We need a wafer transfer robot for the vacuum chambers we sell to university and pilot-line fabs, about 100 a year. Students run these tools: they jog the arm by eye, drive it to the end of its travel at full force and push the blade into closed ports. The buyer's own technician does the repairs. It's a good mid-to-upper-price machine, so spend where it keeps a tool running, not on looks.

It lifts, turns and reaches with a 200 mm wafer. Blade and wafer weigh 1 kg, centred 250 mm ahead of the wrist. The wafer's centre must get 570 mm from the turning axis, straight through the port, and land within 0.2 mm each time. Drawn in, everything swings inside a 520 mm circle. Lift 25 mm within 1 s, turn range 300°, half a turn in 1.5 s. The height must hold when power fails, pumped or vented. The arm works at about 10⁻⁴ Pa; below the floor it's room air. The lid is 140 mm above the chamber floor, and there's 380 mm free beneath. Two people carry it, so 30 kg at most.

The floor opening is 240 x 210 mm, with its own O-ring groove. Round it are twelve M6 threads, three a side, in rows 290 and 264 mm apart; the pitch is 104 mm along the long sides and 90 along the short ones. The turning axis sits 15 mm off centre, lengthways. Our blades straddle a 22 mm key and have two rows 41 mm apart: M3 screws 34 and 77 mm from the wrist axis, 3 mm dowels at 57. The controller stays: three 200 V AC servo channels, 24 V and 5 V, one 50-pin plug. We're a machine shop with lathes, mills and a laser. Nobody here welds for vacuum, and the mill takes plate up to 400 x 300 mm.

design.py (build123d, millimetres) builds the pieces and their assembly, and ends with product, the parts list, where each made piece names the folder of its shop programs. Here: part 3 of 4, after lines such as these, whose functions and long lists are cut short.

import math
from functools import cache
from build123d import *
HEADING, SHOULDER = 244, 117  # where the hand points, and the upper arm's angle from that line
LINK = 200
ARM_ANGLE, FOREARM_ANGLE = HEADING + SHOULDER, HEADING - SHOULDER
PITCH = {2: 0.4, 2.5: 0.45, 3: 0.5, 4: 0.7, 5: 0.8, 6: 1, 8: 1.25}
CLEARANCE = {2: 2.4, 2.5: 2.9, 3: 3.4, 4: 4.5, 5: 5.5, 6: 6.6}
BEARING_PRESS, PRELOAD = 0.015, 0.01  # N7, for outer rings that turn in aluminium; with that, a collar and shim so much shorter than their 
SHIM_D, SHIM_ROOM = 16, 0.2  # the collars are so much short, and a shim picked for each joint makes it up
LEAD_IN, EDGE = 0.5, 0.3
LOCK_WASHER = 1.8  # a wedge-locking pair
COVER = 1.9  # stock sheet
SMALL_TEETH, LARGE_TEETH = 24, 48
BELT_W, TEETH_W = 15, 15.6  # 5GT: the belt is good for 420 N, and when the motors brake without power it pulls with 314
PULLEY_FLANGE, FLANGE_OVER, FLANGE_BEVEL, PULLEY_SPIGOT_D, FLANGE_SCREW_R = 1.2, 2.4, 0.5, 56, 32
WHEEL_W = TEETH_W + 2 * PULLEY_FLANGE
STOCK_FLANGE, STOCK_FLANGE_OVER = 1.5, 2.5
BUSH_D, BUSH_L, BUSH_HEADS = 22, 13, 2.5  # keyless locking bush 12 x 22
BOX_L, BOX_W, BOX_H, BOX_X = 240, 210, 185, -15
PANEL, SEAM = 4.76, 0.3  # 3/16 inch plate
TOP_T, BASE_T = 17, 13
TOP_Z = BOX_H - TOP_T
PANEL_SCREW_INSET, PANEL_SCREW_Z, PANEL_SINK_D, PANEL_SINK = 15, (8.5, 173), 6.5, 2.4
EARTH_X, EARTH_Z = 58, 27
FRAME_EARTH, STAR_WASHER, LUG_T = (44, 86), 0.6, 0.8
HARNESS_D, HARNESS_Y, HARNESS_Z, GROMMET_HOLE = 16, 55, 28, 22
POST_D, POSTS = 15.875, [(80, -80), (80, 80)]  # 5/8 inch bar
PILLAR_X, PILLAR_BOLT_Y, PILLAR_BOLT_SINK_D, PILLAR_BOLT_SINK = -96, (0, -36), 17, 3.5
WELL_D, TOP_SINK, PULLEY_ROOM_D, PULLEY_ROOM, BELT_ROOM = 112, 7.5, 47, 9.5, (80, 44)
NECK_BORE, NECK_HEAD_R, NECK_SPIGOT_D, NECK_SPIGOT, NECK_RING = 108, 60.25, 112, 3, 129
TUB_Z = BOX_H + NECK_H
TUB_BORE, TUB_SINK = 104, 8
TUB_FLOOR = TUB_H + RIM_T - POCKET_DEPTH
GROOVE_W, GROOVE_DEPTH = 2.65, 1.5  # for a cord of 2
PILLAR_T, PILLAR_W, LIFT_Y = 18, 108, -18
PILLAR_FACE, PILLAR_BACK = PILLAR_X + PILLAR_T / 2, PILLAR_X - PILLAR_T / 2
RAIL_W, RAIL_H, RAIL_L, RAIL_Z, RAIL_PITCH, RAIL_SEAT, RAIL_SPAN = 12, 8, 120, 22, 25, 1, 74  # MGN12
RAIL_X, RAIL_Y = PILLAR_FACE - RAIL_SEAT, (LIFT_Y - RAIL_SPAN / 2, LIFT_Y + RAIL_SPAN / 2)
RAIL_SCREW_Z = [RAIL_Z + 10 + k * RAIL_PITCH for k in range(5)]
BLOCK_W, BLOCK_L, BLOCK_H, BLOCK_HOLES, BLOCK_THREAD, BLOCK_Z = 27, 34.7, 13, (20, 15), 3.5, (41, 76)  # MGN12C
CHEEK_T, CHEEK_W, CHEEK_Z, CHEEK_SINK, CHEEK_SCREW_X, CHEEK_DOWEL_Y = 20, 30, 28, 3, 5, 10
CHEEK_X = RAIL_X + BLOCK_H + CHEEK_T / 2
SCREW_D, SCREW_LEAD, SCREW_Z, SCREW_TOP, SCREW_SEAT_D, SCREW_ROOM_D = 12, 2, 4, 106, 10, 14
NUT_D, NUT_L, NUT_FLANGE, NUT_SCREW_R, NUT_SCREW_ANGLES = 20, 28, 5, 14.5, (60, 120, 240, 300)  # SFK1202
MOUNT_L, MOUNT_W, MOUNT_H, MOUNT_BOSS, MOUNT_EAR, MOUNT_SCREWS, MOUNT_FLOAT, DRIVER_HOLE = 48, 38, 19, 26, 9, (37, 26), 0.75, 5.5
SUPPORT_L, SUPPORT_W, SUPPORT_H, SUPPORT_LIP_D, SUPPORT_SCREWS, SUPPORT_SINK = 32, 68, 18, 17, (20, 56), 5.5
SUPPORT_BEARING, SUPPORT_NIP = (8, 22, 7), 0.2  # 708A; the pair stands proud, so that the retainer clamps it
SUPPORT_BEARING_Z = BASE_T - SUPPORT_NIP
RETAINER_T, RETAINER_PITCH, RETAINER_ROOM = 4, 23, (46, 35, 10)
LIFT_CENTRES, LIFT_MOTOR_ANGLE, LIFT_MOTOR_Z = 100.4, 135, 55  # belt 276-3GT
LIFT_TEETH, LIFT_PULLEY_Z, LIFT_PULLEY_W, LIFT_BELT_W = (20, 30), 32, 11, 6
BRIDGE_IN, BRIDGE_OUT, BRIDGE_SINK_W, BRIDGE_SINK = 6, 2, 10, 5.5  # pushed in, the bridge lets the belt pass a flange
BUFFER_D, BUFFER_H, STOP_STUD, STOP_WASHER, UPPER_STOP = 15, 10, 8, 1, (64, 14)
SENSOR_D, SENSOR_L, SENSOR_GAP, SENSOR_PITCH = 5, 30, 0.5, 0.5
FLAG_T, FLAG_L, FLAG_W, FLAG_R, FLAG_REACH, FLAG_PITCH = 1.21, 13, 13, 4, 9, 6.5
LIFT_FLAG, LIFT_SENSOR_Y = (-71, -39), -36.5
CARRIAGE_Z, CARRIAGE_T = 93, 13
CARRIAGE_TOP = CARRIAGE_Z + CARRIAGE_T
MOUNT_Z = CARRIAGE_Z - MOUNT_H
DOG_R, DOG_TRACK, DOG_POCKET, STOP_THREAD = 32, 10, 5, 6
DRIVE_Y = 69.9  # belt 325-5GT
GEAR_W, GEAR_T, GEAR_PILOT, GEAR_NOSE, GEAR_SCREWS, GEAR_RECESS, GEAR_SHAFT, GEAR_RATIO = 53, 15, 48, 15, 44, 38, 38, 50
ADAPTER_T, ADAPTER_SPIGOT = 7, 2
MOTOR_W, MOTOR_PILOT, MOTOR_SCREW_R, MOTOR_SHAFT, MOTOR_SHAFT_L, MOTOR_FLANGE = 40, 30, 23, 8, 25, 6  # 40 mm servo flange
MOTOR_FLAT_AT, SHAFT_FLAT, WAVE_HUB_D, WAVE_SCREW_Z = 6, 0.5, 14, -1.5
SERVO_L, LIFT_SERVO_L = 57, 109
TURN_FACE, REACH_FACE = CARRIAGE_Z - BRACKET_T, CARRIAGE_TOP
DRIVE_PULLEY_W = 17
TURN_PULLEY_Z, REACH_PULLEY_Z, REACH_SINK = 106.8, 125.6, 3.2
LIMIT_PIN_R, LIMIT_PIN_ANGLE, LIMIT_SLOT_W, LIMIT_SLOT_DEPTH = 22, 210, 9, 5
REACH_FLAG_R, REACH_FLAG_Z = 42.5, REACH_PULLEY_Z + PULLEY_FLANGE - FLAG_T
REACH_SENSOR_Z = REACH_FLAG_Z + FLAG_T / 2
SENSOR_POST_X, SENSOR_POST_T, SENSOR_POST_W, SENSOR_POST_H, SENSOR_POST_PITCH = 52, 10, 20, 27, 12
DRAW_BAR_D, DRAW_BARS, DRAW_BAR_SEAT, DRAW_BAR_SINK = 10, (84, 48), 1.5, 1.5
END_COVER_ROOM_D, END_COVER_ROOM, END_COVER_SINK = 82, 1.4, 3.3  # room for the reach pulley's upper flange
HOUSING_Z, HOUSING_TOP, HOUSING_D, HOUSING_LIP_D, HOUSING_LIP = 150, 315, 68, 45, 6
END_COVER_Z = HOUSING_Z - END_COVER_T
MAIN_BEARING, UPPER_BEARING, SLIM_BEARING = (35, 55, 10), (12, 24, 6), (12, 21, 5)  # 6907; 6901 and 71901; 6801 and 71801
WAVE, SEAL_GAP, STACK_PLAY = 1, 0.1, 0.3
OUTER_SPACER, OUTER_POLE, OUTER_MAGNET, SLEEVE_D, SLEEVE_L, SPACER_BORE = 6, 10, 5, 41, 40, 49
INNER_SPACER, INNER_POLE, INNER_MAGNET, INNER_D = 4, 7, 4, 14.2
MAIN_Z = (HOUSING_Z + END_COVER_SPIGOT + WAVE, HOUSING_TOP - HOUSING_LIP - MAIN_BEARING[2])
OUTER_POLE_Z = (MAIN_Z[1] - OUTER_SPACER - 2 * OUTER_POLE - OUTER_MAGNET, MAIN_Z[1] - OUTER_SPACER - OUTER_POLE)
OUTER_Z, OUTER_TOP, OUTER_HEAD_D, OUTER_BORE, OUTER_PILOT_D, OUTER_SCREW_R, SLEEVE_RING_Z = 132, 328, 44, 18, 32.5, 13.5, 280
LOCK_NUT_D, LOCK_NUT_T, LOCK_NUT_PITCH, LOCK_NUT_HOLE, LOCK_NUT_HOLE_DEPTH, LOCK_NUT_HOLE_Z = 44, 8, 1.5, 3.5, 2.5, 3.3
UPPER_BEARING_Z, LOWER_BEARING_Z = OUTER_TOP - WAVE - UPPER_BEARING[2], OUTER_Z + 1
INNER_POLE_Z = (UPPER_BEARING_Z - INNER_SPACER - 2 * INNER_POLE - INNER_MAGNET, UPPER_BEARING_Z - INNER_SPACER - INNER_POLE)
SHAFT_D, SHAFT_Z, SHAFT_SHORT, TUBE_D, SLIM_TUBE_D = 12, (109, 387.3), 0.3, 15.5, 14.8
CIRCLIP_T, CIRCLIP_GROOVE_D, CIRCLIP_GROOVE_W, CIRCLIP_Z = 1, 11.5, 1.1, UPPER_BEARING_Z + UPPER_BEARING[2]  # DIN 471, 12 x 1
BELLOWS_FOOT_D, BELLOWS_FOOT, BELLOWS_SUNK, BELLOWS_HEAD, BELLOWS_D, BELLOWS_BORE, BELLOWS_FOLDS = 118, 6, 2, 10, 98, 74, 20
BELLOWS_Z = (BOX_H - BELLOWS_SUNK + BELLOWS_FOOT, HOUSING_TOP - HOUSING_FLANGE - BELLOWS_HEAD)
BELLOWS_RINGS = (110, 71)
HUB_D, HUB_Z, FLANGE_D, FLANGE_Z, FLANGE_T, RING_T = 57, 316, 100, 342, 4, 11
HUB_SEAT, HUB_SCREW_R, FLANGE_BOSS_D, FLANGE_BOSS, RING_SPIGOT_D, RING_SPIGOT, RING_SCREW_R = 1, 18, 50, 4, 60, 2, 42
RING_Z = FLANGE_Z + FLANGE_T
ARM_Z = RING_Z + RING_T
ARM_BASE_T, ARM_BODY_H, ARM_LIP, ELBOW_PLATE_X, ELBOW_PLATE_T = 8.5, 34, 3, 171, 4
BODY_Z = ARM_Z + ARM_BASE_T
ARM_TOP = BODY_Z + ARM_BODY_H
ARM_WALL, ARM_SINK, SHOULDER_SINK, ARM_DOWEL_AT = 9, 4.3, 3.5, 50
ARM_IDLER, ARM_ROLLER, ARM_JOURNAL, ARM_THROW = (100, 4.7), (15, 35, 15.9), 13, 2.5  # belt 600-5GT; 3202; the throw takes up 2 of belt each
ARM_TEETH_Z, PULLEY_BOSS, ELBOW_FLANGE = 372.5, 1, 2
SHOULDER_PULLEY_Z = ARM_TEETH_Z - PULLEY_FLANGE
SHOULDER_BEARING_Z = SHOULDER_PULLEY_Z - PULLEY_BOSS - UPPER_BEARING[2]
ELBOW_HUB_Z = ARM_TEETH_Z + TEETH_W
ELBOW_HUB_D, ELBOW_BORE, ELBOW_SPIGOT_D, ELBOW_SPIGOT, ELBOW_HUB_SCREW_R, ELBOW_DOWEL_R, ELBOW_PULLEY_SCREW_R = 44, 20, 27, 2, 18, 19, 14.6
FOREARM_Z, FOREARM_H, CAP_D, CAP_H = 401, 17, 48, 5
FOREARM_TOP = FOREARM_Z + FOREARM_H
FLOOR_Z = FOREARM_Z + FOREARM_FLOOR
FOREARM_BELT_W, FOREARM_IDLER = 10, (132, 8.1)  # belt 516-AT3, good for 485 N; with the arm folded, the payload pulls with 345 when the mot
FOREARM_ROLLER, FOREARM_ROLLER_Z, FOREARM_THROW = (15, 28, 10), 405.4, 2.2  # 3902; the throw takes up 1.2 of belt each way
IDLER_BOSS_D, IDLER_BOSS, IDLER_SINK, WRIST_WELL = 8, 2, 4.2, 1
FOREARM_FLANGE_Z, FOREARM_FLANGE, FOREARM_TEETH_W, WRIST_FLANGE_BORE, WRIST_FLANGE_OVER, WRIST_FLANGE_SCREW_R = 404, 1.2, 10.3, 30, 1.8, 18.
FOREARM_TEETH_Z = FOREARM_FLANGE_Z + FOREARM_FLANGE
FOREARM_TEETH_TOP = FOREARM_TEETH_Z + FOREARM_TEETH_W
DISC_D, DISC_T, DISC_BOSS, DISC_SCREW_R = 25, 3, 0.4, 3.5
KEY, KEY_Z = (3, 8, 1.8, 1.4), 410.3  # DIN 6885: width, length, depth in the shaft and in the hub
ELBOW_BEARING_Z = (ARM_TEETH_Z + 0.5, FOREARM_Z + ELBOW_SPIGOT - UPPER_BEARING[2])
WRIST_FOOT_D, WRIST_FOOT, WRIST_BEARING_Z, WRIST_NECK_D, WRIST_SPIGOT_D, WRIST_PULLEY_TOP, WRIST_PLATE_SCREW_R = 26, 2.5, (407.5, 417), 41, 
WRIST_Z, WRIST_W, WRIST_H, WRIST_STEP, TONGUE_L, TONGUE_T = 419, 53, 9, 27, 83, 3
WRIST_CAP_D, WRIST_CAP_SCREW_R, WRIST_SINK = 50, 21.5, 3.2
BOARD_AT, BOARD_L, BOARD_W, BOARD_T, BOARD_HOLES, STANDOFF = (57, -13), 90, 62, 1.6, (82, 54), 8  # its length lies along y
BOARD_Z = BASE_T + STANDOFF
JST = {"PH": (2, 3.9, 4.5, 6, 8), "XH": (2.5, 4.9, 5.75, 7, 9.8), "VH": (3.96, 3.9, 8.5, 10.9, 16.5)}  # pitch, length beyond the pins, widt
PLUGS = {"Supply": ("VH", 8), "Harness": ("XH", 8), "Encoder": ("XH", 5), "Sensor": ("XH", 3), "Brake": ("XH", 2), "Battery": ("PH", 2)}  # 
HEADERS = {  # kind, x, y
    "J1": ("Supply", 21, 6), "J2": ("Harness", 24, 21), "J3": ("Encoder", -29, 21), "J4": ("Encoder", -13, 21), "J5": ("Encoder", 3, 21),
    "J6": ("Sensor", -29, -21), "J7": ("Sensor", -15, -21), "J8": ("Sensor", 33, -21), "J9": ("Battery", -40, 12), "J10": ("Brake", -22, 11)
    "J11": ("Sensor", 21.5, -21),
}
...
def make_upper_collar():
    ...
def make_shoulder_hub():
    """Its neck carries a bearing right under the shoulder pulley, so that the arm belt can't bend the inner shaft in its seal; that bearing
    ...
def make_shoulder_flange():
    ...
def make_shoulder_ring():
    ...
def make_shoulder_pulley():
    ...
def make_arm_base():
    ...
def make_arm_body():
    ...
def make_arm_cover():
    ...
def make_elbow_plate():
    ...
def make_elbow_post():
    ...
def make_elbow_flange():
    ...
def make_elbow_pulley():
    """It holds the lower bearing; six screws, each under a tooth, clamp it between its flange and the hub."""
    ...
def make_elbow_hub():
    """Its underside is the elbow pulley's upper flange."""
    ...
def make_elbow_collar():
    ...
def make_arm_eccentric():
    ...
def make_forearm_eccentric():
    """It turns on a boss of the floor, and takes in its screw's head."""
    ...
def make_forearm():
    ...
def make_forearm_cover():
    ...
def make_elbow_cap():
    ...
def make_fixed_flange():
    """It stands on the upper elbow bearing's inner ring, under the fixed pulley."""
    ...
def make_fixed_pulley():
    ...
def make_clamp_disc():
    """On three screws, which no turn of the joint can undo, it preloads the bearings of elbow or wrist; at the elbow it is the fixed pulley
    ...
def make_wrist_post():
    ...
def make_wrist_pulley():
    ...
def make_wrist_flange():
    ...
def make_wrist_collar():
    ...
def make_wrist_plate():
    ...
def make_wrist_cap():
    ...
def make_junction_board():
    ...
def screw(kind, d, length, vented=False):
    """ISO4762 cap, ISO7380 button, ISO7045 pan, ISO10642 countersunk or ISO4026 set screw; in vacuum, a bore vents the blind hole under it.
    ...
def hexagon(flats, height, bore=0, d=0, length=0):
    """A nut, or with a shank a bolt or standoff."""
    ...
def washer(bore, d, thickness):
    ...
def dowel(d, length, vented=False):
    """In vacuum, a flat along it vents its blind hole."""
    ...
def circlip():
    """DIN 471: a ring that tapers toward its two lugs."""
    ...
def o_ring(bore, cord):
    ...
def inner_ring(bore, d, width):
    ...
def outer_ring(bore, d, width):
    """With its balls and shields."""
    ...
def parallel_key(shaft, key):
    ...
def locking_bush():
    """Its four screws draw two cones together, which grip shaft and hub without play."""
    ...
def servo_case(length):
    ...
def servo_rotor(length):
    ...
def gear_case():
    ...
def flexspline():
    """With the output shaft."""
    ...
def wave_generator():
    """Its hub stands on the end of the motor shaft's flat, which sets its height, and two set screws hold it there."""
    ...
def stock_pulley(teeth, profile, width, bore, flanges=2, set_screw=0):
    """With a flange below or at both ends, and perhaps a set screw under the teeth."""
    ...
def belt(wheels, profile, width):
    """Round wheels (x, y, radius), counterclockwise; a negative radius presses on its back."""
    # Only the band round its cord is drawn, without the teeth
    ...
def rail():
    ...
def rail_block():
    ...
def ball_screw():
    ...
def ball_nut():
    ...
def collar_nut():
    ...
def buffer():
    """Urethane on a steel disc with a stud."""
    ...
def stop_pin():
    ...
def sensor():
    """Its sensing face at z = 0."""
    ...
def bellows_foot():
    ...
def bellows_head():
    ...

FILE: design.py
def bellows():
    leaf = 0.4
    step = (BELLOWS_Z[1] - BELLOWS_Z[0] - leaf) / (2 * BELLOWS_FOLDS)
    folds = [((BELLOWS_BORE, BELLOWS_D)[k % 2], k * step) for k in range(2 * BELLOWS_FOLDS + 1)]
    with BuildPart() as stack:
        revolve(section([(d + 0.6, z) for d, z in folds[:1]] + [(d + 0.6, z + leaf / 2) for d, z in folds[1:-1]] + [(d + 0.6, z + leaf) for d, z in folds[-1:]]
                        + [(d - 1.2, z + leaf) for d, z in folds[-1:]] + [(d - 1.2, z + leaf / 2) for d, z in folds[-2:0:-1]] + [(d - 1.2, z) for d, z in folds[:1]]), Axis.Z)
    return stack.part


@cache
def header(series, pins):
    """With its plug."""
    pitch, ends, width, height, mated = JST[series]
    length = pitch * (pins - 1) + ends
    with BuildPart() as socket:
        Box(length, width, height, align=(Align.CENTER, Align.CENTER, Align.MIN))
        Box(length - 1.6, width - 1.6, mated, align=(Align.CENTER, Align.CENTER, Align.MIN))
    return socket.part


@cache
def p_clip(bore):
    """Its screw on the z axis; its loop lies to +x, along y."""
    eye = clip_eye(bore)
    with BuildPart() as clip:
        with BuildSketch(Plane.XZ):
            with Locations((-CLIP_W / 2, 0)):
                Rectangle(eye[0] + CLIP_W / 2, 2 * CLIP_T, align=Align.MIN)
            with Locations(eye):
                Circle(bore / 2 + CLIP_T)
                Circle(bore / 2, mode=Mode.SUBTRACT)
        extrude(amount=CLIP_W / 2, both=True)
        with Locations(above(2 * CLIP_T)):
            Through(4.3, 2 * CLIP_T)
    return clip.part


def grommet():
    with BuildPart() as ring:
        revolve(section([(HARNESS_D, -2), (GROMMET_HOLE + 2, -2, 1), (GROMMET_HOLE + 2, 0), (GROMMET_HOLE, 0), (GROMMET_HOLE, PANEL), (GROMMET_HOLE + 5, PANEL),
                         (GROMMET_HOLE + 5, PANEL + 2, LEAD_IN), (HARNESS_D, PANEL + 2)]), Axis.Z)
    return ring.part


def cable_clamp():
    with BuildPart() as clamp:
        Box(14, CLAMP_PITCH + 8, CLAMP_H, align=(Align.CENTER, Align.CENTER, Align.MIN))
        with Locations(facing((1, 0, 0), [(7, 0, HARNESS_Z - BASE_T)])):
            Through(HARNESS_D, 14)
        with Locations(above(CLAMP_H, [(0, y - HARNESS_Y) for _, y in CLAMP_SCREWS])):
            Through(CLEARANCE[4], CLAMP_H)
    return clamp.part


def earth_lug(screw):
    with BuildPart() as lug:
        with BuildSketch():
            Circle(screw + 0.2)
            Rectangle(12, 3.5, align=(Align.MIN, Align.CENTER))
            Circle(screw / 2 + 0.1, mode=Mode.SUBTRACT)
        extrude(amount=LUG_T)
        with Locations((9.5, 0, 2)):
            Box(5, 3.5, 3)
    return lug.part


def plug_hood():
    """Its mouth toward +x, the cable's entry toward -y."""
    with BuildPart() as hood:
        with BuildSketch():
            RectangleRounded(PLUG_W - 5, PLUG_L, 2)
            with Locations((5, PLUG_MOUTH_Y)):
                Rectangle(PLUG_W - 10, PLUG_L - 12)
        extrude(amount=PLUG_T / 2, both=True)
        with Locations([(0, y, k * PLUG_T / 2) for y in range(-16, 5, 4) for k in (-1, 1)]):
            Box(22, 1.6, 1.2, mode=Mode.SUBTRACT)
        with Locations((PLUG_W / 2, PLUG_MOUTH_Y, 0)):
            Box(12, PLUG_L - 16, PLUG_T - 4, mode=Mode.SUBTRACT)
        with Locations([(PLUG_W / 2, PLUG_MOUTH_Y, k * (PLUG_T - 4 + PLUG_LATCH[2]) / 2) for k in (-1, 1)]):  # the notches for the socket's latches
            Box(*PLUG_LATCH, mode=Mode.SUBTRACT)
        with Locations(facing((0, -1, 0), [(0, -PLUG_L / 2, 0)])):
            Through(HARNESS_D, PLUG_GRIP)
    return hood.part


def plug_insert():
    with BuildPart() as insert:
        with Locations((PLUG_W / 2 - 3.5, PLUG_MOUTH_Y, 0)):
            Box(5, PLUG_L - 16, PLUG_T - 4)
        with Locations([(PLUG_W / 2 - 1, PLUG_MOUTH_Y + 2 * k, row * 3.5) for row, n in ((-1, 18), (0, 14), (1, 18)) for k in [j - (n - 1) / 2 for j in range(n)]]):
            Box(4, 1.2, 1.8, mode=Mode.SUBTRACT)
        with Locations(PLUG_SCREWS):
            Through(2, 5)
    return insert.part


@cache
def plug_screw():
    with BuildPart() as part:
        revolve(section([(0, -5), (2, -5), (2, 0), (4, 0), (4, 1.3, LEAD_IN), (0, 1.3)]), Axis.Z)
        with BuildSketch(Plane.XY.offset(1.3)):
            Rectangle(2.2, 0.5)
            Rectangle(0.5, 2.2)
        extrude(amount=-0.9, mode=Mode.SUBTRACT)
    return part.part


if __name__ == "__main__":
    arm = Rot(0, 0, ARM_ANGLE)
    elbow = arm * Pos(LINK, 0)
    forearm = elbow * Rot(0, 0, FOREARM_ANGLE - ARM_ANGLE)
    wrist = forearm * Pos(LINK, 0)
    hand = wrist * Rot(0, 0, HEADING - FOREARM_ANGLE)
    arm_idler, forearm_idler = arm * Pos(*ARM_IDLER), forearm * Pos(*FOREARM_IDLER)

    lift_motor = Pos(*LIFT_MOTOR, LIFT_MOTOR_Z) * Rot(180, 0, 0) * Rot(0, 0, 180)
    drives = [Pos(0, -DRIVE_Y, TURN_FACE), Pos(0, DRIVE_Y, REACH_FACE)]
    motors = [p * Pos(0, 0, -GEAR_T - ADAPTER_T) for p in drives]
    lift_pulleys = [Pos(*LIFT_MOTOR, LIFT_PULLEY_Z) * Rot(0, 0, 90), Pos(0, 0, LIFT_PULLEY_Z)]
    drive_pulleys = [Pos(0, y, z + PULLEY_FLANGE - STOCK_FLANGE) for y, z in ((-DRIVE_Y, TURN_PULLEY_Z), (DRIVE_Y, REACH_PULLEY_Z))]
    wave_screws = [facing(way, [Vector(way) * (tip + 4) + Vector(0, 0, WAVE_SCREW_Z)])[0] for way, tip in WAVE_SCREWS]
    lower_stops, upper_stops = above(BASE_T + SUPPORT_H + STOP_WASHER, LOWER_STOPS), below(TOP_Z - STOP_WASHER, UPPER_STOPS)
    reach_sensor = facing((1, 0, 0), [(REACH_FLAG_R + SENSOR_GAP, 0, REACH_SENSOR_Z)])[0]
    sensor_nuts = facing((-1, 0, 0), [(PILLAR_BACK, LIFT_SENSOR_Y, z) for z in LIFT_SENSOR_Z]) + below(CARRIAGE_Z, [(DOG_R, 0)])
    sensor_nuts += facing((1, 0, 0), [(SENSOR_POST_X + SENSOR_POST_T / 2, 0, REACH_SENSOR_Z)])
    bracket_screws = below(TURN_FACE, TURN_BRACKET_SCREWS) + below(CARRIAGE_Z, REACH_BRACKET_SCREWS)
    front, cable_end, rear, label_end = [plane.location for plane, _ in panel_planes(PANEL)]
    earth = rear * Pos(BOX_X - EARTH_X, EARTH_Z)
    panel_heads = panel_screws(PANEL_SINK) + [earth * Pos(0, 0, PANEL - PANEL_SINK)]
    earths = [earth * Rot(180, 0, 0) * Rot(0, 0, -90), Pos(*FRAME_EARTH, BASE_T) * Rot(0, 0, -90)]
    lift_flag = Pos(*LIFT_FLAG, CARRIAGE_TOP) * Rot(0, 0, 180)
    lift_sensor_x, turn_sensor_z = LIFT_FLAG[0] - FLAG_REACH - SENSOR_GAP, TURN_PULLEY_Z - 4 - SENSOR_GAP
    plug = Plane(PLUG_AT, Vector(PLUG_ALONG).cross(Vector(PLUG_UP)), Vector(PLUG_ALONG).cross(Vector(PLUG_UP)).cross(Vector(PLUG_ALONG))).location
    board = Pos(*BOARD_AT, BOARD_Z) * Rot(0, 0, 90)
    loop_clips, cell_clip = [Pos(*LOOP_SCREWS[0], CARRIAGE_TOP), Pos(*LOOP_SCREWS[1], BASE_T + LOOP_POST) * Rot(0, 0, 180)], Pos(*CELL_SCREW, BASE_T)
    cell = cell_clip * facing((0, 1, 0), [(clip_eye(CELL_D)[0], -CELL_L / 2, clip_eye(CELL_D)[1])])[0]
    turn_pulley, reach_pulley, shoulder_pulley = Pos(0, 0, TURN_PULLEY_Z), arm * Pos(0, 0, REACH_PULLEY_Z), Pos(0, 0, SHOULDER_PULLEY_Z)
    flanges, reach_flag = [turn_pulley, turn_pulley * UPPER_FLANGE, reach_pulley * UPPER_FLANGE, shoulder_pulley], arm * Pos(0, 0, REACH_FLAG_Z)
    bushes = below(TURN_PULLEY_Z + BUSH_L + BUSH_HEADS) + [p * Pos(0, 0, width - BUSH_L - BUSH_HEADS) for p, width in [(shoulder_pulley, WHEEL_W)] + [(p, DRIVE_PULLEY_W) for p in drive_pulleys]]
    discs = [elbow * Pos(0, 0, FOREARM_TEETH_TOP), wrist * Pos(0, 0, WRIST_PULLEY_TOP)]
    large, small, belt_z = tip_r(LARGE_TEETH, "5GT"), tip_r(SMALL_TEETH, "5GT"), (WHEEL_W - BELT_W) / 2
    drive_belt = belt([(0, 0, large), (0, DRIVE_Y, small)], "5GT", BELT_W)
    arm_belt = belt([(0, 0, large), (LINK, 0, small), (*ARM_IDLER, -ARM_ROLLER[1] / 2)], "5GT", BELT_W)
    forearm_belt = belt([(0, 0, tip_r(SMALL_TEETH, "AT3")), (LINK, 0, tip_r(LARGE_TEETH, "AT3")), (*FOREARM_IDLER, -FOREARM_ROLLER[1] / 2)], "AT3", FOREARM_BELT_W)
    lift_belt = belt([(*LIFT_MOTOR, tip_r(LIFT_TEETH[0], "3GT")), (0, 0, tip_r(LIFT_TEETH[1], "3GT"))], "3GT", LIFT_BELT_W)
    idlers = [arm_idler * Pos(0, 0, ARM_TEETH_Z), forearm_idler * Pos(0, 0, FOREARM_ROLLER_Z)]
    idler_seats = [idlers[0] * Pos(ARM_THROW, 0, ARM_JOURNAL), idlers[1] * Pos(FOREARM_THROW, 0, FOREARM_ROLLER[2] - IDLER_SINK)]
    elbow_bearings, wrist_bearings = [elbow * Pos(0, 0, z) for z in ELBOW_BEARING_Z], [wrist * Pos(0, 0, z) for z in WRIST_BEARING_Z]
    shaft_bearings = [Pos(0, 0, z) for z in (UPPER_BEARING_Z, SHOULDER_BEARING_Z)]
    support_bearings = [Pos(0, 0, SUPPORT_BEARING_Z + k * SUPPORT_BEARING[2]) for k in (0, 1)]
    post, cheek, draw_bar, adapter, flange, disc = make_corner_post(), make_cheek(), make_draw_bar(), make_motor_adapter(), make_pulley_flange(), make_clamp_disc()
    outer_pole, inner_pole = make_outer_pole_ring(), make_inner_pole_ring()

    def headers(kind):
        return [board * Pos(x, y, BOARD_T) * header(*PLUGS[kind]) for name, x, y in HEADERS.values() if name == kind]

    assembly = Compound(children=[
        Pos(0, 0, TOP_Z) * make_top_plate(),  # Top plate-1
        Pos(0, 0, 0) * make_base_plate(),  # Base plate-1
        front * make_front_panel(),  # Front panel-1
        cable_end * make_cable_panel(),  # Cable panel-1
        rear * make_rear_panel(),  # Rear panel-1
        label_end * make_end_panel(),  # End panel-1
        *[p * Pos(0, 0, -STAR_WASHER) * washer(3.2, 6, STAR_WASHER) for p in panel_heads],  # Panel washer
        *[p * screw("ISO7045", 3, 8) for p in panel_heads[:-1]],  # Panel screw
        panel_heads[-1] * screw("ISO7045", 3, 8),  # Earth screw-1
        earths[0] * washer(3.2, 6, STAR_WASHER),  # Earth washer-1
        earths[0] * Pos(0, 0, STAR_WASHER) * earth_lug(3),  # Earth lug-1
        earths[0] * Pos(0, 0, STAR_WASHER + LUG_T) * hexagon(5.5, 2.4, 3),  # Earth nut-1
        earths[1] * washer(4.3, 8, STAR_WASHER),  # Frame earth washer-1
        earths[1] * Pos(0, 0, STAR_WASHER) * earth_lug(4),  # Frame earth lug-1
        earths[1] * Pos(0, 0, STAR_WASHER + LUG_T) * screw("ISO4762", 4, 8),  # Frame earth screw-1
        *[p * post for p in above(BASE_T, POSTS)],  # Corner post
        *[p * screw("ISO4026", 5, 20) for p in below(TOP_Z - 11, POSTS)],  # Post stud
        *[p * screw("ISO10642", 5, 25) for p in below(0, FOOT_SCREWS)],  # Base screw
        Pos(0, 0, BOX_H) * make_neck(),  # Neck-1
        *[p * screw("ISO4762", 5, 16) for p in below(TOP_Z + TOP_SINK, NECK_FOOT_SCREWS)],  # Neck screw
        Pos(0, 0, TUB_Z - GROOVE_DEPTH / 2) * o_ring(NECK_RING, 2),  # Neck O-ring-1
        Pos(0, 0, TUB_Z) * make_tub(),  # Tub-1
        *[p * screw("ISO4762", 5, 25, vented=True) for p in above(TUB_Z + TUB_FLOOR - TUB_SINK, NECK_HEAD_SCREWS)],  # Tub screw
        Pos(0, 0, BOX_H - BELLOWS_SUNK) * bellows_foot(),  # Bellows foot-1
        Pos(0, 0, BELLOWS_Z[0]) * bellows(),  # Bellows-1
        Pos(0, 0, BELLOWS_Z[1]) * bellows_head(),  # Bellows head-1
        Pos(0, 0, BELLOWS_Z[0] - GROOVE_DEPTH / 2) * o_ring(BELLOWS_RINGS[0], 2),  # Foot O-ring-1
        Pos(0, 0, BELLOWS_Z[1] + BELLOWS_HEAD - GROOVE_DEPTH / 2) * o_ring(BELLOWS_RINGS[1], 2),  # Head O-ring-1
        Pos(PILLAR_X, LIFT_Y, BASE_T) * make_pillar(),  # Pillar-1
        *[p * washer(6.4, 12, 1.6) for p in above(BOX_H - PILLAR_BOLT_SINK, PILLAR_BOLTS)],  # Pillar washer
        *[p * hexagon(10, 4, 0, 6, 25) for p in above(BOX_H - PILLAR_BOLT_SINK + 1.6, PILLAR_BOLTS)],  # Pillar bolt
        *[p * dowel(4, 10) for p in above(TOP_Z - 5, PILLAR_DOWELS)],  # Pillar dowel
        *[Pos(RAIL_X, y, RAIL_Z) * rail() for y in RAIL_Y],  # Rail
        *[p * screw("ISO4762", 3, 10) for p in facing((1, 0, 0), [(RAIL_X + RAIL_H - 4.5, y, z) for y in RAIL_Y for z in RAIL_SCREW_Z])],  # Rail screw
        *[Pos(RAIL_X, y, z) * rail_block() for y in RAIL_Y for z in BLOCK_Z],  # Rail block
        *[Pos(CHEEK_X, y, CHEEK_Z) * cheek for y in RAIL_Y],  # Cheek
        *[p * screw("ISO4762", 3, 20) for p in facing((1, 0, 0), [(CHEEK_X + CHEEK_T / 2 - CHEEK_SINK, y + dy, z) for y in RAIL_Y for dy, z in BLOCK_SCREWS])],  # Block screw
        *[p * dowel(4, 10) for p in above(CARRIAGE_Z - 4, CHEEK_DOWELS)],  # Cheek dowel
        *[p * screw("ISO4762", 5, 25) for p in above(CARRIAGE_TOP, CHEEK_SCREWS)],  # Cheek screw
        Pos(0, 0, CARRIAGE_Z) * make_carriage(),  # Carriage-1
        Pos(0, 0, SCREW_Z) * ball_screw(),  # Ball screw-1
        below(MOUNT_Z)[0] * ball_nut(),  # Ball nut-1
        *[p * screw("ISO4762", 4, 12) for p in below(MOUNT_Z - NUT_FLANGE, NUT_SCREWS)],  # Nut screw
        Pos(0, 0, MOUNT_Z) * make_nut_mount(),  # Nut mount-1
        *[p * washer(4.3, 9, 0.8) for p in below(CARRIAGE_Z - MOUNT_EAR, corners(*MOUNT_SCREWS))],  # Mount washer
        *[p * screw("ISO4762", 4, 20) for p in below(CARRIAGE_Z - MOUNT_EAR - 0.8, corners(*MOUNT_SCREWS))],  # Mount screw
        Pos(0, 0, BASE_T) * make_screw_support(),  # Screw support-1
        *[p * screw("ISO4762", 5, 16) for p in below(SUPPORT_SINK, corners(*SUPPORT_SCREWS))],  # Support screw
        *[p * outer_ring(*SUPPORT_BEARING) for p in support_bearings],  # Support bearing outer ring
        *[p * inner_ring(*SUPPORT_BEARING) for p in support_bearings],  # Support bearing inner ring
        Pos(0, 0, SUPPORT_BEARING_Z - RETAINER_T) * make_bearing_retainer(),  # Bearing retainer-1
        *[p * screw("ISO4762", 3, 10) for p in below(SUPPORT_BEARING_Z - RETAINER_T, corners(RETAINER_PITCH, RETAINER_PITCH))],  # Retainer screw
        Pos(0, 0, SUPPORT_BEARING_Z - 8) * collar_nut(),  # Screw lock nut-1
        lift_pulleys[0] * stock_pulley(LIFT_TEETH[0], "3GT", LIFT_PULLEY_W, MOTOR_SHAFT, set_screw=3),  # Lift motor pulley-1
        lift_pulleys[1] * stock_pulley(LIFT_TEETH[1], "3GT", LIFT_PULLEY_W, SCREW_SEAT_D, set_screw=3),  # Lift screw pulley-1
        *[p * facing((1, 0, 0), [(d / 2 - SHAFT_FLAT + 4, 0, LIFT_PULLEY_W / 2)])[0] * screw("ISO4026", 3, 4) for p, d in zip(lift_pulleys, (MOTOR_SHAFT, SCREW_SEAT_D))],  # Lift set screw
        Pos(0, 0, LIFT_PULLEY_Z + (LIFT_PULLEY_W - LIFT_BELT_W) / 2) * lift_belt,  # Lift belt-1
        Pos(*LIFT_MOTOR, BASE_T) * make_motor_bridge(),  # Motor bridge-1
        *[p * washer(4.3, 9, 0.8) for p in below(BRIDGE_SINK, BRIDGE_SCREWS)],  # Bridge washer
        *[p * screw("ISO4762", 4, 16) for p in below(BRIDGE_SINK - 0.8, BRIDGE_SCREWS)],  # Bridge screw
        lift_motor * servo_case(LIFT_SERVO_L),  # Lift motor-1
        lift_motor * Rot(0, 0, 90) * servo_rotor(LIFT_SERVO_L),  # Lift motor rotor-1
        *[m * p * screw("ISO4762", 4, 12) for m in [lift_motor, *motors] for p in below(-MOTOR_FLANGE, MOTOR_SCREWS)],  # Motor screw
        *[p * Pos(0, 0, -STOP_WASHER) * washer(5.3, 10, STOP_WASHER) for p in lower_stops + upper_stops],  # Stop washer
        *[p * hexagon(8, LOWER_STOP_L, 5, 5, STOP_STUD) for p in lower_stops],  # Lower stop post
        *[p * hexagon(8, UPPER_STOP_L, 5, 5, STOP_STUD) for p in upper_stops],  # Upper stop post
        *[p * Pos(0, 0, LOWER_STOP_L) * buffer() for p in lower_stops],  # Lower stop
        *[p * Pos(0, 0, UPPER_STOP_L) * buffer() for p in upper_stops],  # Upper stop
        lift_flag * make_flag(),  # Flag-1
        *[lift_flag * p * screw("ISO7380", 3, 6) for p in above(FLAG_T, FLAG_SCREWS)],  # Flag screw
        *[p * sensor() for p in facing((-1, 0, 0), [(lift_sensor_x, LIFT_SENSOR_Y, z) for z in LIFT_SENSOR_Z])],  # Lift sensor
        below(turn_sensor_z, [(DOG_R, 0)])[0] * sensor(),  # Turn home sensor-1
        Pos(SENSOR_POST_X, 0, CARRIAGE_TOP) * make_sensor_post(),  # Sensor post-1
        *[p * screw("ISO4762", 4, 20) for p in below(CARRIAGE_Z, SENSOR_POST_SCREWS)],  # Sensor post screw
        reach_sensor * sensor(),  # Reach home sensor-1
        *[p * hexagon(8, 2.7, 5) for p in sensor_nuts],  # Sensor nut
        Pos(-DOG_R, 0, CARRIAGE_TOP - DOG_POCKET) * stop_pin(),  # Turn stop-1
        drives[0] * make_turn_bracket(),  # Turn bracket-1
        drives[1] * make_reach_bracket(),  # Reach bracket-1
        *[p * washer(4.3, 9, 0.8) for p in bracket_screws],  # Bracket washer
        *[p * Pos(0, 0, 0.8) * screw("ISO4762", 4, 16) for p in bracket_screws[:4]],  # Turn bracket screw
        *[p * Pos(0, 0, 0.8) * screw("ISO4762", 4, 20) for p in bracket_screws[4:]],  # Reach bracket screw
        *[p * gear_case() for p in drives],  # Gearhead
        *[p * flexspline() for p in drives],  # Flexspline
        *[p * wave_generator() for p in drives],  # Wave generator
        *[d * p * screw("ISO4026", 3, 4) for d in drives for p in wave_screws],  # Wave set screw
        *[p * adapter for p in motors],  # Motor adapter
        *[m * p * washer(4.4, 7.6, LOCK_WASHER) for m in motors for p in below(0, corners(GEAR_SCREWS, GEAR_SCREWS))],  # Gearhead lock washer
        *[m * p * screw("ISO4762", 4, 30) for m in motors for p in below(-LOCK_WASHER, corners(GEAR_SCREWS, GEAR_SCREWS))],  # Gearhead screw
        *[p * servo_case(SERVO_L) for p in motors],  # Servo motor
        *[p * servo_rotor(SERVO_L) for p in motors],  # Servo rotor
        *[p * stock_pulley(SMALL_TEETH, "5GT", DRIVE_PULLEY_W, BUSH_D, flanges=1) for p in drive_pulleys],  # Drive pulley
        *[Pos(0, 0, z + belt_z) * Rot(0, 0, a) * drive_belt for z, a in ((TURN_PULLEY_Z, 180), (REACH_PULLEY_Z, 0))],  # Drive belt
        *[p * draw_bar for p in above(CARRIAGE_TOP - DRAW_BAR_SEAT, corners(*DRAW_BARS))],  # Draw bar
        *[p * screw("ISO4762", 5, 55) for p in below(CARRIAGE_Z + DRAW_BAR_SINK, corners(*DRAW_BARS))],  # Draw bar screw
        Pos(0, 0, END_COVER_Z) * make_end_cover(),  # End cover-1
        *[p * screw("ISO4762", 3, 10) for p in below(END_COVER_Z + END_COVER_ROOM + END_COVER_SINK, END_COVER_SCREWS)],  # End cover screw
        Pos(0, 0, HOUSING_Z) * make_seal_housing(),  # Seal housing-1
        *[p * washer(5.3, 10, 1) for p in above(HOUSING_TOP, HOUSING_SCREWS)],  # Housing washer
        *[p * screw("ISO4762", 5, 20) for p in above(HOUSING_TOP + 1, HOUSING_SCREWS)],  # Housing screw
        Pos(0, 0, MAIN_Z[0] - WAVE) * washer(SPACER_BORE, 54.5, WAVE),  # Main wave washer-1
        *[Pos(0, 0, z) * outer_ring(*MAIN_BEARING) for z in MAIN_Z],  # Main bearing outer ring
        *[Pos(0, 0, z) * inner_ring(*MAIN_BEARING) for z in MAIN_Z],  # Main bearing inner ring
        Pos(0, 0, MAIN_Z[0] + MAIN_BEARING[2]) * make_housing_spacer(),  # Housing spacer-1
        Pos(0, 0, MAIN_Z[1] - OUTER_SPACER) * make_pole_spacer(),  # Pole spacer-1
        *[Pos(0, 0, z) * outer_pole for z in OUTER_POLE_Z],  # Outer pole ring
        *[Pos(0, 0, z + OUTER_POLE / 2) * o_ring(51.5, 2) for z in OUTER_POLE_Z],  # Outer pole O-ring
        Pos(0, 0, OUTER_POLE_Z[0] + OUTER_POLE) * washer(45, 54.8, OUTER_MAGNET),  # Outer magnet-1
        arm * Pos(0, 0, OUTER_Z) * make_outer_shaft(),  # Outer shaft-1
        Pos(0, 0, MAIN_Z[1] - SLEEVE_L) * make_seal_sleeve(),  # Seal sleeve-1
        Pos(0, 0, SLEEVE_RING_Z) * o_ring(31.5, 2),  # Sleeve O-ring-1
        Pos(0, 0, MAIN_Z[0] + MAIN_BEARING[2]) * make_shaft_spacer(),  # Shaft spacer-1
        Pos(0, 0, MAIN_Z[0] - LOCK_NUT_T) * make_shaft_lock_nut(),  # Shaft lock nut-1
        reach_pulley * make_reach_pulley(),  # Reach pulley-1
        reach_flag * make_reach_flag(),  # Reach flag-1
        arm * Pos(*PULLEY_DOWEL[0], OUTER_Z - 5) * dowel(3, 10),  # Pulley dowel-1
        *[arm * p * screw("ISO4762", 3, 10) for p in below(REACH_PULLEY_Z + REACH_SINK, OUTER_SCREWS)],  # Reach pulley screw
        *[Pos(0, 0, z) * inner_pole for z in INNER_POLE_Z],  # Inner pole ring
        *[Pos(0, 0, z + INNER_POLE / 2) * o_ring(21.5, 1.5) for z in INNER_POLE_Z],  # Inner pole O-ring
        Pos(0, 0, INNER_POLE_Z[0] + INNER_POLE) * washer(17, 23.8, INNER_MAGNET),  # Inner magnet-1
        Pos(0, 0, UPPER_BEARING_Z - INNER_SPACER) * make_inner_spacer(),  # Inner spacer-1
        *[p * outer_ring(*UPPER_BEARING) for p in shaft_bearings],  # Bearing 6901 outer ring
        *[p * inner_ring(*UPPER_BEARING) for p in shaft_bearings],  # Bearing 6901 inner ring
        Pos(0, 0, LOWER_BEARING_Z) * outer_ring(*SLIM_BEARING),  # Bearing 6801 outer ring-1
        Pos(0, 0, LOWER_BEARING_Z) * inner_ring(*SLIM_BEARING),  # Bearing 6801 inner ring-1
        Pos(0, 0, OUTER_TOP - WAVE) * washer(20.5, 23.7, WAVE),  # Inner wave washer-1
        Pos(0, 0, SHAFT_Z[0]) * make_inner_shaft(),  # Inner shaft-1
        Pos(0, 0, TURN_PULLEY_Z + WHEEL_W) * make_lower_collar(),  # Lower collar-1
        Pos(0, 0, CIRCLIP_Z) * circlip(),  # Circlip-1
        Pos(0, 0, CIRCLIP_Z + CIRCLIP_T) * make_upper_collar(),  # Upper collar-1
        turn_pulley * make_turn_pulley(),  # Turn pulley-1
        below(TURN_PULLEY_Z, [(DOG_R, 0)])[0] * screw("ISO4762", 4, 10),  # Turn dog-1
        Pos(*polar(LIMIT_PIN_R, LIMIT_PIN_ANGLE), TURN_PULLEY_Z + WHEEL_W) * stop_pin(),  # Limit pin-1
        shoulder_pulley * make_shoulder_pulley(),  # Shoulder pulley-1
        *[p * flange for p in flanges],  # Pulley flange
        *[f * p * screw("ISO10642", 2, 6, vented=True) for f in [*flanges, reach_flag] for p in below(0, FLANGE_SCREWS)],  # Flange screw
        *[p * locking_bush() for p in bushes],  # Locking bush
        arm * Pos(0, 0, HUB_Z) * make_shoulder_hub(),  # Shoulder hub-1
        arm * Pos(*HUB_DOWEL[0], OUTER_TOP - 5) * dowel(3, 26, vented=True),  # Hub dowel-1
        arm * Pos(0, 0, FLANGE_Z) * make_shoulder_flange(),  # Shoulder flange-1
        *[arm * p * screw("ISO4762", 4, 30, vented=True) for p in above(RING_Z + FLANGE_BOSS, HUB_SCREWS)],  # Hub screw
        arm * Pos(0, 0, RING_Z) * make_shoulder_ring(),  # Shoulder ring-1
        *[arm * p * screw("ISO4762", 4, 20) for p in above(BODY_Z - SHOULDER_SINK, RING_SCREWS)],  # Shoulder screw
        arm * Pos(0, 0, ARM_Z) * make_arm_base(),  # Arm base-1
        arm * Pos(0, 0, BODY_Z) * make_arm_body(),  # Arm body-1
        *[arm * p * dowel(3, 8, vented=True) for p in above(BODY_Z - 4, ARM_DOWELS)],  # Arm dowel
        *[arm * p * screw("ISO4762", 4, 10) for p in below(ARM_Z + ARM_SINK, ARM_SCREWS)],  # Arm screw
        arm * Pos(0, 0, ARM_TOP - COVER) * make_arm_cover(),  # Arm cover-1
        *[arm * p * screw("ISO10642", 2, 6, vented=True) for p in above(ARM_TOP, ARM_COVER_SCREWS)],  # Arm cover screw
        elbow * Pos(0, 0, ARM_TOP - ELBOW_PLATE_T) * make_elbow_plate(),  # Elbow plate-1
        *[arm * p * screw("ISO10642", 3, 10) for p in above(ARM_TOP, ELBOW_PLATE_SCREWS)],  # Elbow plate screw
        arm * Pos(0, 0, SHOULDER_PULLEY_Z + belt_z) * arm_belt,  # Arm belt-1
        arm_idler * Pos(0, 0, BODY_Z) * make_arm_eccentric(),  # Arm eccentric-1
        idler_seats[0] * washer(4.4, 7.6, LOCK_WASHER),  # Arm idler washer-1
        idler_seats[0] * Pos(0, 0, LOCK_WASHER) * screw("ISO4762", 4, 30),  # Arm idler screw-1
        idlers[0] * outer_ring(*ARM_ROLLER),  # Arm idler outer ring-1
        idlers[0] * inner_ring(*ARM_ROLLER),  # Arm idler inner ring-1
        elbow * Pos(0, 0, ARM_Z) * make_elbow_post(),  # Elbow post-1
        *[elbow * p * screw("ISO4762", 3, 10) for p in below(ARM_Z + 3, ELBOW_POST_SCREWS)],  # Elbow post screw
        *[p * outer_ring(*UPPER_BEARING) for p in elbow_bearings],  # Elbow bearing outer ring
        *[p * inner_ring(*UPPER_BEARING) for p in elbow_bearings],  # Elbow bearing inner ring

        elbow * Pos(0, 0, ELBOW_BEARING_Z[0] + UPPER_BEARING[2]) * make_elbow_collar(),  # Elbow collar-1
        *[p * Pos(0, 0, -SHIM_ROOM) * washer(SHAFT_D + 0.1, SHIM_D, SHIM_ROOM - PRELOAD) for p in (elbow_bearings[1], wrist_bearings[1])],  # Preload shim
        elbow * Pos(0, 0, KEY_Z) * parallel_key(SHAFT_D, KEY),  # Elbow key-1
        elbow * Pos(0, 0, FOREARM_Z + ELBOW_SPIGOT) * make_fixed_flange(),  # Fixed flange-1
        elbow * Pos(0, 0, FOREARM_TEETH_Z) * make_fixed_pulley(),  # Fixed pulley-1
        *[p * disc for p in discs],  # Clamp disc
        *[d * p * screw("ISO10642", 2.5, 8, vented=True) for d in discs for p in above(DISC_T, DISC_SCREWS)],  # Disc screw
        forearm * Pos(0, 0, ARM_TEETH_Z - ELBOW_FLANGE) * make_elbow_flange(),  # Elbow flange-1
        forearm * Pos(0, 0, ARM_TEETH_Z) * make_elbow_pulley(),  # Elbow pulley-1
        *[forearm * p * screw("ISO10642", 2.5, 22, vented=True) for p in below(ARM_TEETH_Z - ELBOW_FLANGE, ELBOW_PULLEY_SCREWS)],  # Elbow pulley screw
        forearm * Pos(0, 0, ELBOW_HUB_Z) * make_elbow_hub(),  # Elbow hub-1
        forearm * Pos(*ELBOW_DOWEL[0], FOREARM_Z - 5) * dowel(3, 8, vented=True),  # Elbow dowel-1
        forearm * Pos(0, 0, FOREARM_Z) * make_forearm(),  # Forearm-1
        *[forearm * p * screw("ISO10642", 3, 10, vented=True) for p in above(FLOOR_Z, ELBOW_HUB_SCREWS)],  # Forearm screw
        forearm * Pos(0, 0, FOREARM_TEETH_Z + (FOREARM_TEETH_W - FOREARM_BELT_W) / 2) * forearm_belt,  # Forearm belt-1
        forearm_idler * Pos(0, 0, FLOOR_Z) * make_forearm_eccentric(),  # Forearm eccentric-1
        idler_seats[1] * washer(3.4, 7, LOCK_WASHER),  # Forearm idler washer-1
        idler_seats[1] * Pos(0, 0, LOCK_WASHER) * screw("ISO7380", 3, 12),  # Forearm idler screw-1
        idlers[1] * outer_ring(*FOREARM_ROLLER),  # Forearm idler outer ring-1
        idlers[1] * inner_ring(*FOREARM_ROLLER),  # Forearm idler inner ring-1
        forearm * Pos(0, 0, FOREARM_TOP - COVER) * make_forearm_cover(),  # Forearm cover-1
        *[forearm * p * screw("ISO10642", 2, 6, vented=True) for p in above(FOREARM_TOP, FOREARM_COVER_SCREWS)],  # Forearm cover screw
        forearm * Pos(0, 0, FOREARM_TOP) * make_elbow_cap(),  # Elbow cap-1
        *[forearm * p * screw("ISO10642", 2, 4, vented=True) for p in below(FOREARM_TOP - COVER, CAP_SCREWS)],  # Elbow cap screw
        wrist * Pos(0, 0, FOREARM_Z) * make_wrist_post(),  # Wrist post-1
        *[wrist * p * screw("ISO10642", 2.5, 6) for p in below(FOREARM_Z, WRIST_POST_SCREWS)],  # Wrist post screw
        *[p * outer_ring(*SLIM_BEARING) for p in wrist_bearings],  # Wrist bearing outer ring
        *[p * inner_ring(*SLIM_BEARING) for p in wrist_bearings],  # Wrist bearing inner ring
        wrist * Pos(0, 0, WRIST_BEARING_Z[0] + SLIM_BEARING[2]) * make_wrist_collar(),  # Wrist collar-1
        hand * Pos(0, 0, FOREARM_FLANGE_Z) * make_wrist_pulley(),  # Wrist pulley-1
        hand * Pos(0, 0, FOREARM_FLANGE_Z) * make_wrist_flange(),  # Wrist flange-1
        *[hand * p * screw("ISO10642", 2, 6, vented=True) for p in below(FOREARM_FLANGE_Z, WRIST_FLANGE_SCREWS)],  # Wrist flange screw
        hand * Pos(0, 0, WRIST_Z) * make_wrist_plate(),  # Wrist plate-1
        *[hand * p * screw("ISO4762", 3, 10, vented=True) for p in above(WRIST_Z + WRIST_H - COVER - WRIST_SINK, WRIST_SCREWS)],  # Wrist screw
        hand * Pos(0, 0, WRIST_Z + WRIST_H - COVER) * make_wrist_cap(),  # Wrist cap-1
        *[hand * p * screw("ISO10642", 2, 6) for p in above(WRIST_Z + WRIST_H, WRIST_CAP_SCREWS)],  # Wrist cap screw
        *[p * hexagon(5.5, STANDOFF, 3, 3, 5) for p in above(BASE_T, STANDOFFS)],  # Standoff
        board * make_junction_board(),  # Junction board-1
        *[p * screw("ISO7045", 3, 6) for p in above(BOARD_Z + BOARD_T, STANDOFFS)],  # Board screw
        *headers("Supply"),  # Supply header
        *headers("Harness"),  # Harness header
        *headers("Encoder"),  # Encoder header
        *headers("Sensor"),  # Sensor header
        *headers("Brake"),  # Brake header
        *headers("Battery"),  # Battery header
        cell * dowel(CELL_D, CELL_L),  # Encoder battery-1
        cell_clip * p_clip(CELL_D),  # Battery clip-1
        Pos(*LOOP_SCREWS[1], BASE_T) * hexagon(7, LOOP_POST, 4, 4, 7),  # Clip post-1
        *[p * p_clip(LOOP_D) for p in loop_clips],  # Lead clip
        *[p * Pos(0, 0, 2 * CLIP_T) * screw("ISO4762", 4, 10) for p in [*loop_clips, cell_clip]],  # Clip screw
        Pos(CLAMP_X, HARNESS_Y, BASE_T) * cable_clamp(),  # Cable clamp-1
        *[p * screw("ISO4762", 4, 40) for p in above(BASE_T + CLAMP_H, CLAMP_SCREWS)],  # Clamp screw
        cable_end * Pos(HARNESS_Y, HARNESS_Z) * grommet(),  # Grommet-1
        plug * plug_hood(),  # Plug hood-1
        plug * plug_insert(),  # Plug insert-1
        *[plug * p * plug_screw() for p in PLUG_SCREWS],  # Plug screw
    ])

    def each(name, last=1, first=1):
        return [f"{name}-{k}" for k in range(first, last + 1)]

    def one(*names):
        return [name if name[-1].isdigit() and "-" in name[-3:] else f"{name}-1" for name in names]

    def made(name, material, finish):
        return {name: {"folder": name.lower().replace(" ", "_"), "material": material, "finish": finish}}

    def thread(male, d, start, end, pitch=None):
        return {"male": male, "d": d, "pitch": pitch or PITCH[d], "from": list(start), "to": list(end)}

    def unit(name, grams, finish="steel", material="steel", **more):
        return {"bought": name, "grams": grams, "finish": finish, "material": material, **more}

    def at(place, z=0):
        return list((place * Pos(0, 0, z)).position)

    UP, DOWN, RIGHT, LEFT, REAR, FRONT = [0, 0, 1], [0, 0, -1], [1, 0, 0], [-1, 0, 0], [0, 1, 0], [0, -1, 0]

    def put(copies, way=None, travel=0):
        return {"put": one(copies) if isinstance(copies, str) and copies[0] != "@" else [copies] if isinstance(copies, str) else copies, **({"from": way, "travel": travel} if way else {})}

    def group(name, *steps):
        return {"group": name, "steps": list(steps)}

    def bearing(name, k=1):
        return [f"{name} outer ring-{k}", f"{name} inner ring-{k}"]

    def laid(name):
        return {"put": one(name), "in_place": "threaded"}

    ALLOY, SHEET, STAINLESS = "aluminium 6061-T6", "aluminium 5052-H32", "stainless steel 304"
    SATIN, BARE, GOLD, HARD = "#c3c6c4 anodised aluminium", "aluminium", "#c9962c anodised aluminium", "#6b6a62 anodised aluminium"
    BELLOWS = "edge-welded bellows unit, AM350, 74 x 98, 35 mm stroke, with flanges, the flat on its foot square to the holes in its head"
    RAILS = "MGN12 profile rail, size 12, 120 long, with two MGN12C blocks"
    SCREW = "ball screw 12 x 2 with flanged nut SFK1202, ends machined"
    GEARHEAD = "strain wave gearbox, size 14, 50:1, shaft output"
    SERVO = "AC servo motor 50 W 200 V, 0.16 N m, 3000 rpm, with absolute encoder"
    LIFT_SERVO = "AC servo motor 100 W 200 V, 0.32 N m, 3000 rpm, with absolute encoder and 24 V brake 0.32 N m"
    SENSOR = unit("inductive proximity sensor M5, range 1.5 mm, 24 V, NPN", 6, "stainless steel", threads=[thread(True, 5, (0, 0, 0), (0, 0, SENSOR_L), SENSOR_PITCH)])
    PLUG = "plug Honda MR-50, 50 pins, with hood"
    BUFFER = unit("urethane buffer 15 x 10, 90 Shore A, with M5 stud", 6, "black plastic", threads=[thread(True, 5, (0, 0, 0), (0, 0, -STOP_STUD))])
    STOP_PIN = unit("stop pin M6 with urethane buffer sleeve", 3, "black plastic", threads=[thread(True, STOP_THREAD, (0, 0, 0), (0, 0, -7))])

    def stop_post(length, grams):
        return unit(f"hexagon standoff M5 x {length}, male and female, steel", grams, threads=[thread(True, 5, (0, 0, 0), (0, 0, -STOP_STUD)), thread(False, 5, (0, 0, length), (0, 0, 2))])

    def stock(teeth, bore, grams):
        return unit(f"timing pulley 3GT, {teeth} teeth, flanged, bore {bore}", grams, "aluminium", ALLOY,
                    threads=[thread(False, 3, (tip_r(teeth, "3GT"), 0, LIFT_PULLEY_W / 2), (bore / 2, 0, LIFT_PULLEY_W / 2))])

    def toothed(name, grams):
        return unit(f"toothed belt {name}", grams, "black rubber", "rubber FKM" if "vacuum" in name else "rubber CR")

    def vacuum_bearing(name, kind, outer, inner):
        return {f"{name} {side} ring": unit(f"{kind}, 440C, cleaned, with PFPE vacuum grease", grams, "stainless steel") for side, grams in (("outer", outer), ("inner", inner))}

    def seal(size):
        return {"bought": f"ORING {size}", "material": "rubber FKM"}

    pieces = {}
    for material, finish, names in (
        (ALLOY, SATIN, ["Top plate", "Base plate"]),
        (SHEET, SATIN, ["Front panel", "Cable panel", "Rear panel", "End panel"]),
        (ALLOY, BARE, ["Tub", "Pillar", "Corner post", "Cheek", "Carriage", "Nut mount", "Screw support", "Bearing retainer", "Motor bridge", "Turn bracket", "Reach bracket",
                       "Motor adapter", "Housing spacer", "Shaft spacer", "Pole spacer", "Inner spacer", "Shoulder ring", "Arm base", "Arm body", "Elbow plate", "Elbow hub", "Forearm",
                       "Pulley flange", "Elbow flange", "Wrist flange", "Sensor post"]),
        (ALLOY, HARD, ["Turn pulley", "Reach pulley", "Shoulder pulley", "Elbow pulley", "Fixed pulley", "Wrist pulley"]),
        (SHEET, BARE, ["Arm cover", "Forearm cover", "Wrist cap"]),
        (ALLOY, GOLD, ["Shoulder hub", "Wrist plate"]),
        (STAINLESS, "polished stainless steel", ["Neck", "Elbow cap"]),
        (STAINLESS, "stainless steel", ["Seal housing", "End cover", "Draw bar", "Outer shaft", "Lower collar", "Upper collar", "Shoulder flange", "Elbow post", "Elbow collar",
                                        "Fixed flange", "Clamp disc", "Wrist post", "Wrist collar", "Arm eccentric", "Forearm eccentric"]),
        ("stainless steel 420", "stainless steel", ["Inner shaft", "Seal sleeve", "Shaft lock nut"]),
        ("stainless steel 430", "stainless steel", ["Outer pole ring", "Inner pole ring", "Flag", "Reach flag"]),
        ("FR4", "green", ["Junction board"]),
    ):
        for name in names:
            pieces |= made(name, material, finish)
    # In air, the set screws, both lock nuts, the turn dog, the stop pins and the buffers go in with thread lock; in vacuum, a screw that holds alone sits on a wedge-locking pair.
    for size, names in {
        "ISO7045 M3x8": ["Panel screw", "Earth screw"], "ISO7045 M3x6": ["Board screw"],
        "ISO4762 M3x10": ["Rail screw", "Retainer screw", "End cover screw", "Reach pulley screw", "Elbow post screw"], "ISO4762 M3x20": ["Block screw"],
        "ISO4762 M4x8": ["Frame earth screw"], "ISO4762 M4x10": ["Arm screw", "Turn dog", "Clip screw"], "ISO4762 M4x12": ["Nut screw", "Motor screw"],
        "ISO4762 M4x16": ["Bridge screw", "Turn bracket screw"], "ISO4762 M4x20": ["Reach bracket screw", "Mount screw", "Shoulder screw", "Sensor post screw"],
        "ISO4762 M4x30": ["Gearhead screw", "Arm idler screw"], "ISO4762 M4x40": ["Clamp screw"],
        "ISO4762 M5x16": ["Neck screw", "Support screw"], "ISO4762 M5x20": ["Housing screw"], "ISO4762 M5x25": ["Cheek screw"], "ISO4762 M5x55": ["Draw bar screw"],
        "ISO7380 M3x6": ["Flag screw"], "ISO7380 M3x12": ["Forearm idler screw"],
        "ISO10642 M2x6": ["Wrist cap screw"], "ISO10642 M2.5x6": ["Wrist post screw"], "ISO10642 M3x10": ["Elbow plate screw"], "ISO10642 M5x25": ["Base screw"],
        "ISO4762 M3x10 vented": ["Wrist screw"], "ISO4762 M4x30 vented": ["Hub screw"], "ISO4762 M5x25 vented": ["Tub screw"],
        "ISO10642 M2x4 vented": ["Elbow cap screw"], "ISO10642 M2x6 vented": ["Arm cover screw", "Forearm cover screw", "Wrist flange screw", "Flange screw"],
        "ISO10642 M2.5x8 vented": ["Disc screw"], "ISO10642 M2.5x22 vented": ["Elbow pulley screw"], "ISO10642 M3x10 vented": ["Forearm screw"],
        "ISO4017 M6x25": ["Pillar bolt"], "ISO4026 M3x4": ["Lift set screw", "Wave set screw"], "ISO4026 M5x20": ["Post stud"],
        "ISO4032 M3": ["Earth nut"], "ISO4035 M5x0.5": ["Sensor nut"],
        "ISO7089 M4": ["Bridge washer", "Bracket washer", "Mount washer"], "ISO7089 M5": ["Housing washer", "Stop washer"], "ISO7089 M6": ["Pillar washer"],
        "ISO2338 3x10": ["Pulley dowel"], "ISO2338 4x10": ["Pillar dowel", "Cheek dowel"],
        "ISO2338 3x8 with vent flat": ["Arm dowel", "Elbow dowel"], "ISO2338 3x26 with vent flat": ["Hub dowel"],
        "BEARING 6801": ["Bearing 6801 outer ring", "Bearing 6801 inner ring"],
    }.items():
        pieces |= {name: {"bought": size, "finish": "stainless steel"} for name in names}
    pieces |= {
        "Neck O-ring": seal("129x2"), "Foot O-ring": seal("110x2"), "Head O-ring": seal("71x2"),
        "Outer pole O-ring": seal("51.5x2"), "Sleeve O-ring": seal("31.5x2"), "Inner pole O-ring": seal("21.5x1.5"),
        "Bellows foot": unit(BELLOWS, 320, "stainless steel", STAINLESS),
        "Bellows": unit(BELLOWS, 160, "stainless steel", STAINLESS, flexible=True),
        "Bellows head": unit(BELLOWS, 270, "stainless steel", STAINLESS, threads=[thread(False, 5, (x, y, BELLOWS_HEAD), (x, y, 0)) for x, y in HOUSING_SCREWS]),
        "Rail": unit(RAILS, 78), "Rail block": unit(RAILS, 34, threads=[thread(False, 3, (BLOCK_H, y, z), (BLOCK_H - BLOCK_THREAD, y, z)) for y, z in corners(*BLOCK_HOLES)]),
        "Ball screw": unit(SCREW, 75, threads=[thread(True, 8, (0, 0, 0), (0, 0, SUPPORT_BEARING_Z + 1 - SCREW_Z), 1)]), "Ball nut": unit(SCREW, 60),
        "Screw lock nut": unit("bearing lock nut M8x1 with collar", 5, threads=[thread(False, 8, (0, 0, 0), (0, 0, 8), 1)]),
        "Support bearing outer ring": unit("angular contact ball bearing 708A, 8 x 22 x 7", 9), "Support bearing inner ring": unit("angular contact ball bearing 708A, 8 x 22 x 7", 3),
        **vacuum_bearing("Main bearing", "ball bearing 6907, 35 x 55 x 10", 48, 27), **vacuum_bearing("Bearing 6901", "ball bearing 6901, 12 x 24 x 6", 7, 4),
        **vacuum_bearing("Elbow bearing", "angular contact ball bearing 71901A5, 12 x 24 x 6, of a back-to-back pair", 7, 4),
        **vacuum_bearing("Wrist bearing", "angular contact ball bearing 71801A5, 12 x 21 x 5, of a back-to-back pair", 4, 2),
        **vacuum_bearing("Arm idler", "double-row ball bearing 3202, 15 x 35 x 15.9", 43, 22), **vacuum_bearing("Forearm idler", "double-row ball bearing 3902, 15 x 28 x 10", 15, 9),
        # The wave washers press with about 140 N against 60 N of weight, and 65 N against 45 N of air on the inner seal; they are drawn flat
        "Main wave washer": unit("wave washer for a 55 bearing, drawn flat, free height 3", 2), "Inner wave washer": unit("wave washer for a 24 bearing, drawn flat, free height 2", 0.4),
        "Outer magnet": unit("neodymium ring magnet 54.8 x 45 x 5, axial", 29, "nickel", "neodymium"), "Inner magnet": unit("neodymium ring magnet 23.8 x 17 x 4, axial", 7, "nickel", "neodymium"),
        "Elbow key": unit("parallel key DIN 6885 A 3 x 3 x 8", 0.5),
        "Circlip": unit("circlip DIN 471 12 x 1, stainless", 0.5, "stainless steel", "stainless spring steel 301", flexible=True),
        "Preload shim": unit("precision shim ring 12 x 16, picked from a set of 0.1 to 0.3 in steps of 0.005", 0.1, "stainless steel", STAINLESS),
        "Locking bush": unit("keyless locking bush (shaft clamp) 12 x 22 x 13, steel, four M2.5 of class 12.9, 22 N m, with a film of PFPE vacuum grease", 22),
        **dict.fromkeys(("Gearhead lock washer", "Arm idler washer"), unit("wedge-locking washer pair M4, 4.4 x 7.6 x 1.8", 0.4, "stainless steel", STAINLESS)),
        "Forearm idler washer": unit("wedge-locking washer pair M3, 3.4 x 7 x 1.8", 0.3, "stainless steel", STAINLESS),
        "Lift motor": unit(LIFT_SERVO, 560, "black paint"), "Lift motor rotor": unit(LIFT_SERVO, 140),
        "Servo motor": unit(SERVO, 240, "black paint"), "Servo rotor": unit(SERVO, 60),
        "Gearhead": unit(GEARHEAD, 210), "Flexspline": unit(GEARHEAD, 85),
        "Wave generator": unit(GEARHEAD, 43, threads=[thread(False, 3, (a * WAVE_HUB_D / 2, b * WAVE_HUB_D / 2, WAVE_SCREW_Z), (a * tip, b * tip, WAVE_SCREW_Z)) for (a, b, _), tip in WAVE_SCREWS]),
        "Drive pulley": unit(f"timing pulley 5GT, {SMALL_TEETH} teeth, one flange, bore {BUSH_D}", 30, "aluminium", ALLOY),
        "Lift motor pulley": stock(LIFT_TEETH[0], MOTOR_SHAFT, 7), "Lift screw pulley": stock(LIFT_TEETH[1], SCREW_SEAT_D, 16),
        "Drive belt": toothed("325-5GT, 15 wide", 20), "Lift belt": toothed("276-3GT, 6 wide", 4),
        "Arm belt": toothed("600-5GT, 15 wide, vacuum grade", 36),
        "Forearm belt": unit("toothed belt 516-AT3, 10 wide, with high-strength steel cords, 485 N, vacuum grade, baked out", 13, "black rubber", "TPU"),
        "Lower stop": BUFFER, "Upper stop": BUFFER, "Lower stop post": stop_post(LOWER_STOP_L, 20), "Upper stop post": stop_post(UPPER_STOP_L, 8),
        "Turn stop": STOP_PIN, "Limit pin": STOP_PIN,
        "Lift sensor": SENSOR, "Turn home sensor": SENSOR, "Reach home sensor": SENSOR,
        "Standoff": unit("hexagon standoff M3 x 8, male and female", 1.5, "brass", "brass", threads=[thread(True, 3, (0, 0, 0), (0, 0, -5)), thread(False, 3, (0, 0, STANDOFF), (0, 0, 2))]),
        "Clip post": unit("hexagon standoff M4 x 35, male and female", 10, "brass", "brass", threads=[thread(True, 4, (0, 0, 0), (0, 0, -7)), thread(False, 4, (0, 0, LOOP_POST), (0, 0, 2))]),
        **{f"{name} header": unit(f"connector JST {series}, {pins} pins, header with keyed plug", 0.2 * pins, "white plastic", "PA6") for name, (series, pins) in PLUGS.items()},
        "Encoder battery": unit("encoder backup battery, primary cell ER14250 3.6 V 1.2 Ah, with lead and plug", 10, "#5a3c8c plastic"),
        "Lead clip": unit("cable P-clip for a 12.7 mm bundle", 1.5, "white plastic", "PA6"), "Battery clip": unit("P-clip 14.5", 2, "white plastic", "PA6"),
        "Cable clamp": unit("cable clamp block for 16 mm cable", 14, "black plastic", "PP"), "Grommet": unit("cable grommet 16 in 22", 3, "black rubber", "rubber EPDM"),
        "Earth lug": unit("earth ring terminal M3", 0.6, "tin", "copper"), "Frame earth lug": unit("earth ring terminal M4", 0.8, "tin", "copper"),
        **dict.fromkeys(("Earth washer", "Panel washer"), unit("serrated lock washer DIN 6798 A 3.2", 0.1, "stainless steel", STAINLESS)),
        "Frame earth washer": unit("serrated lock washer DIN 6798 A 4.3", 0.2, "stainless steel", STAINLESS),
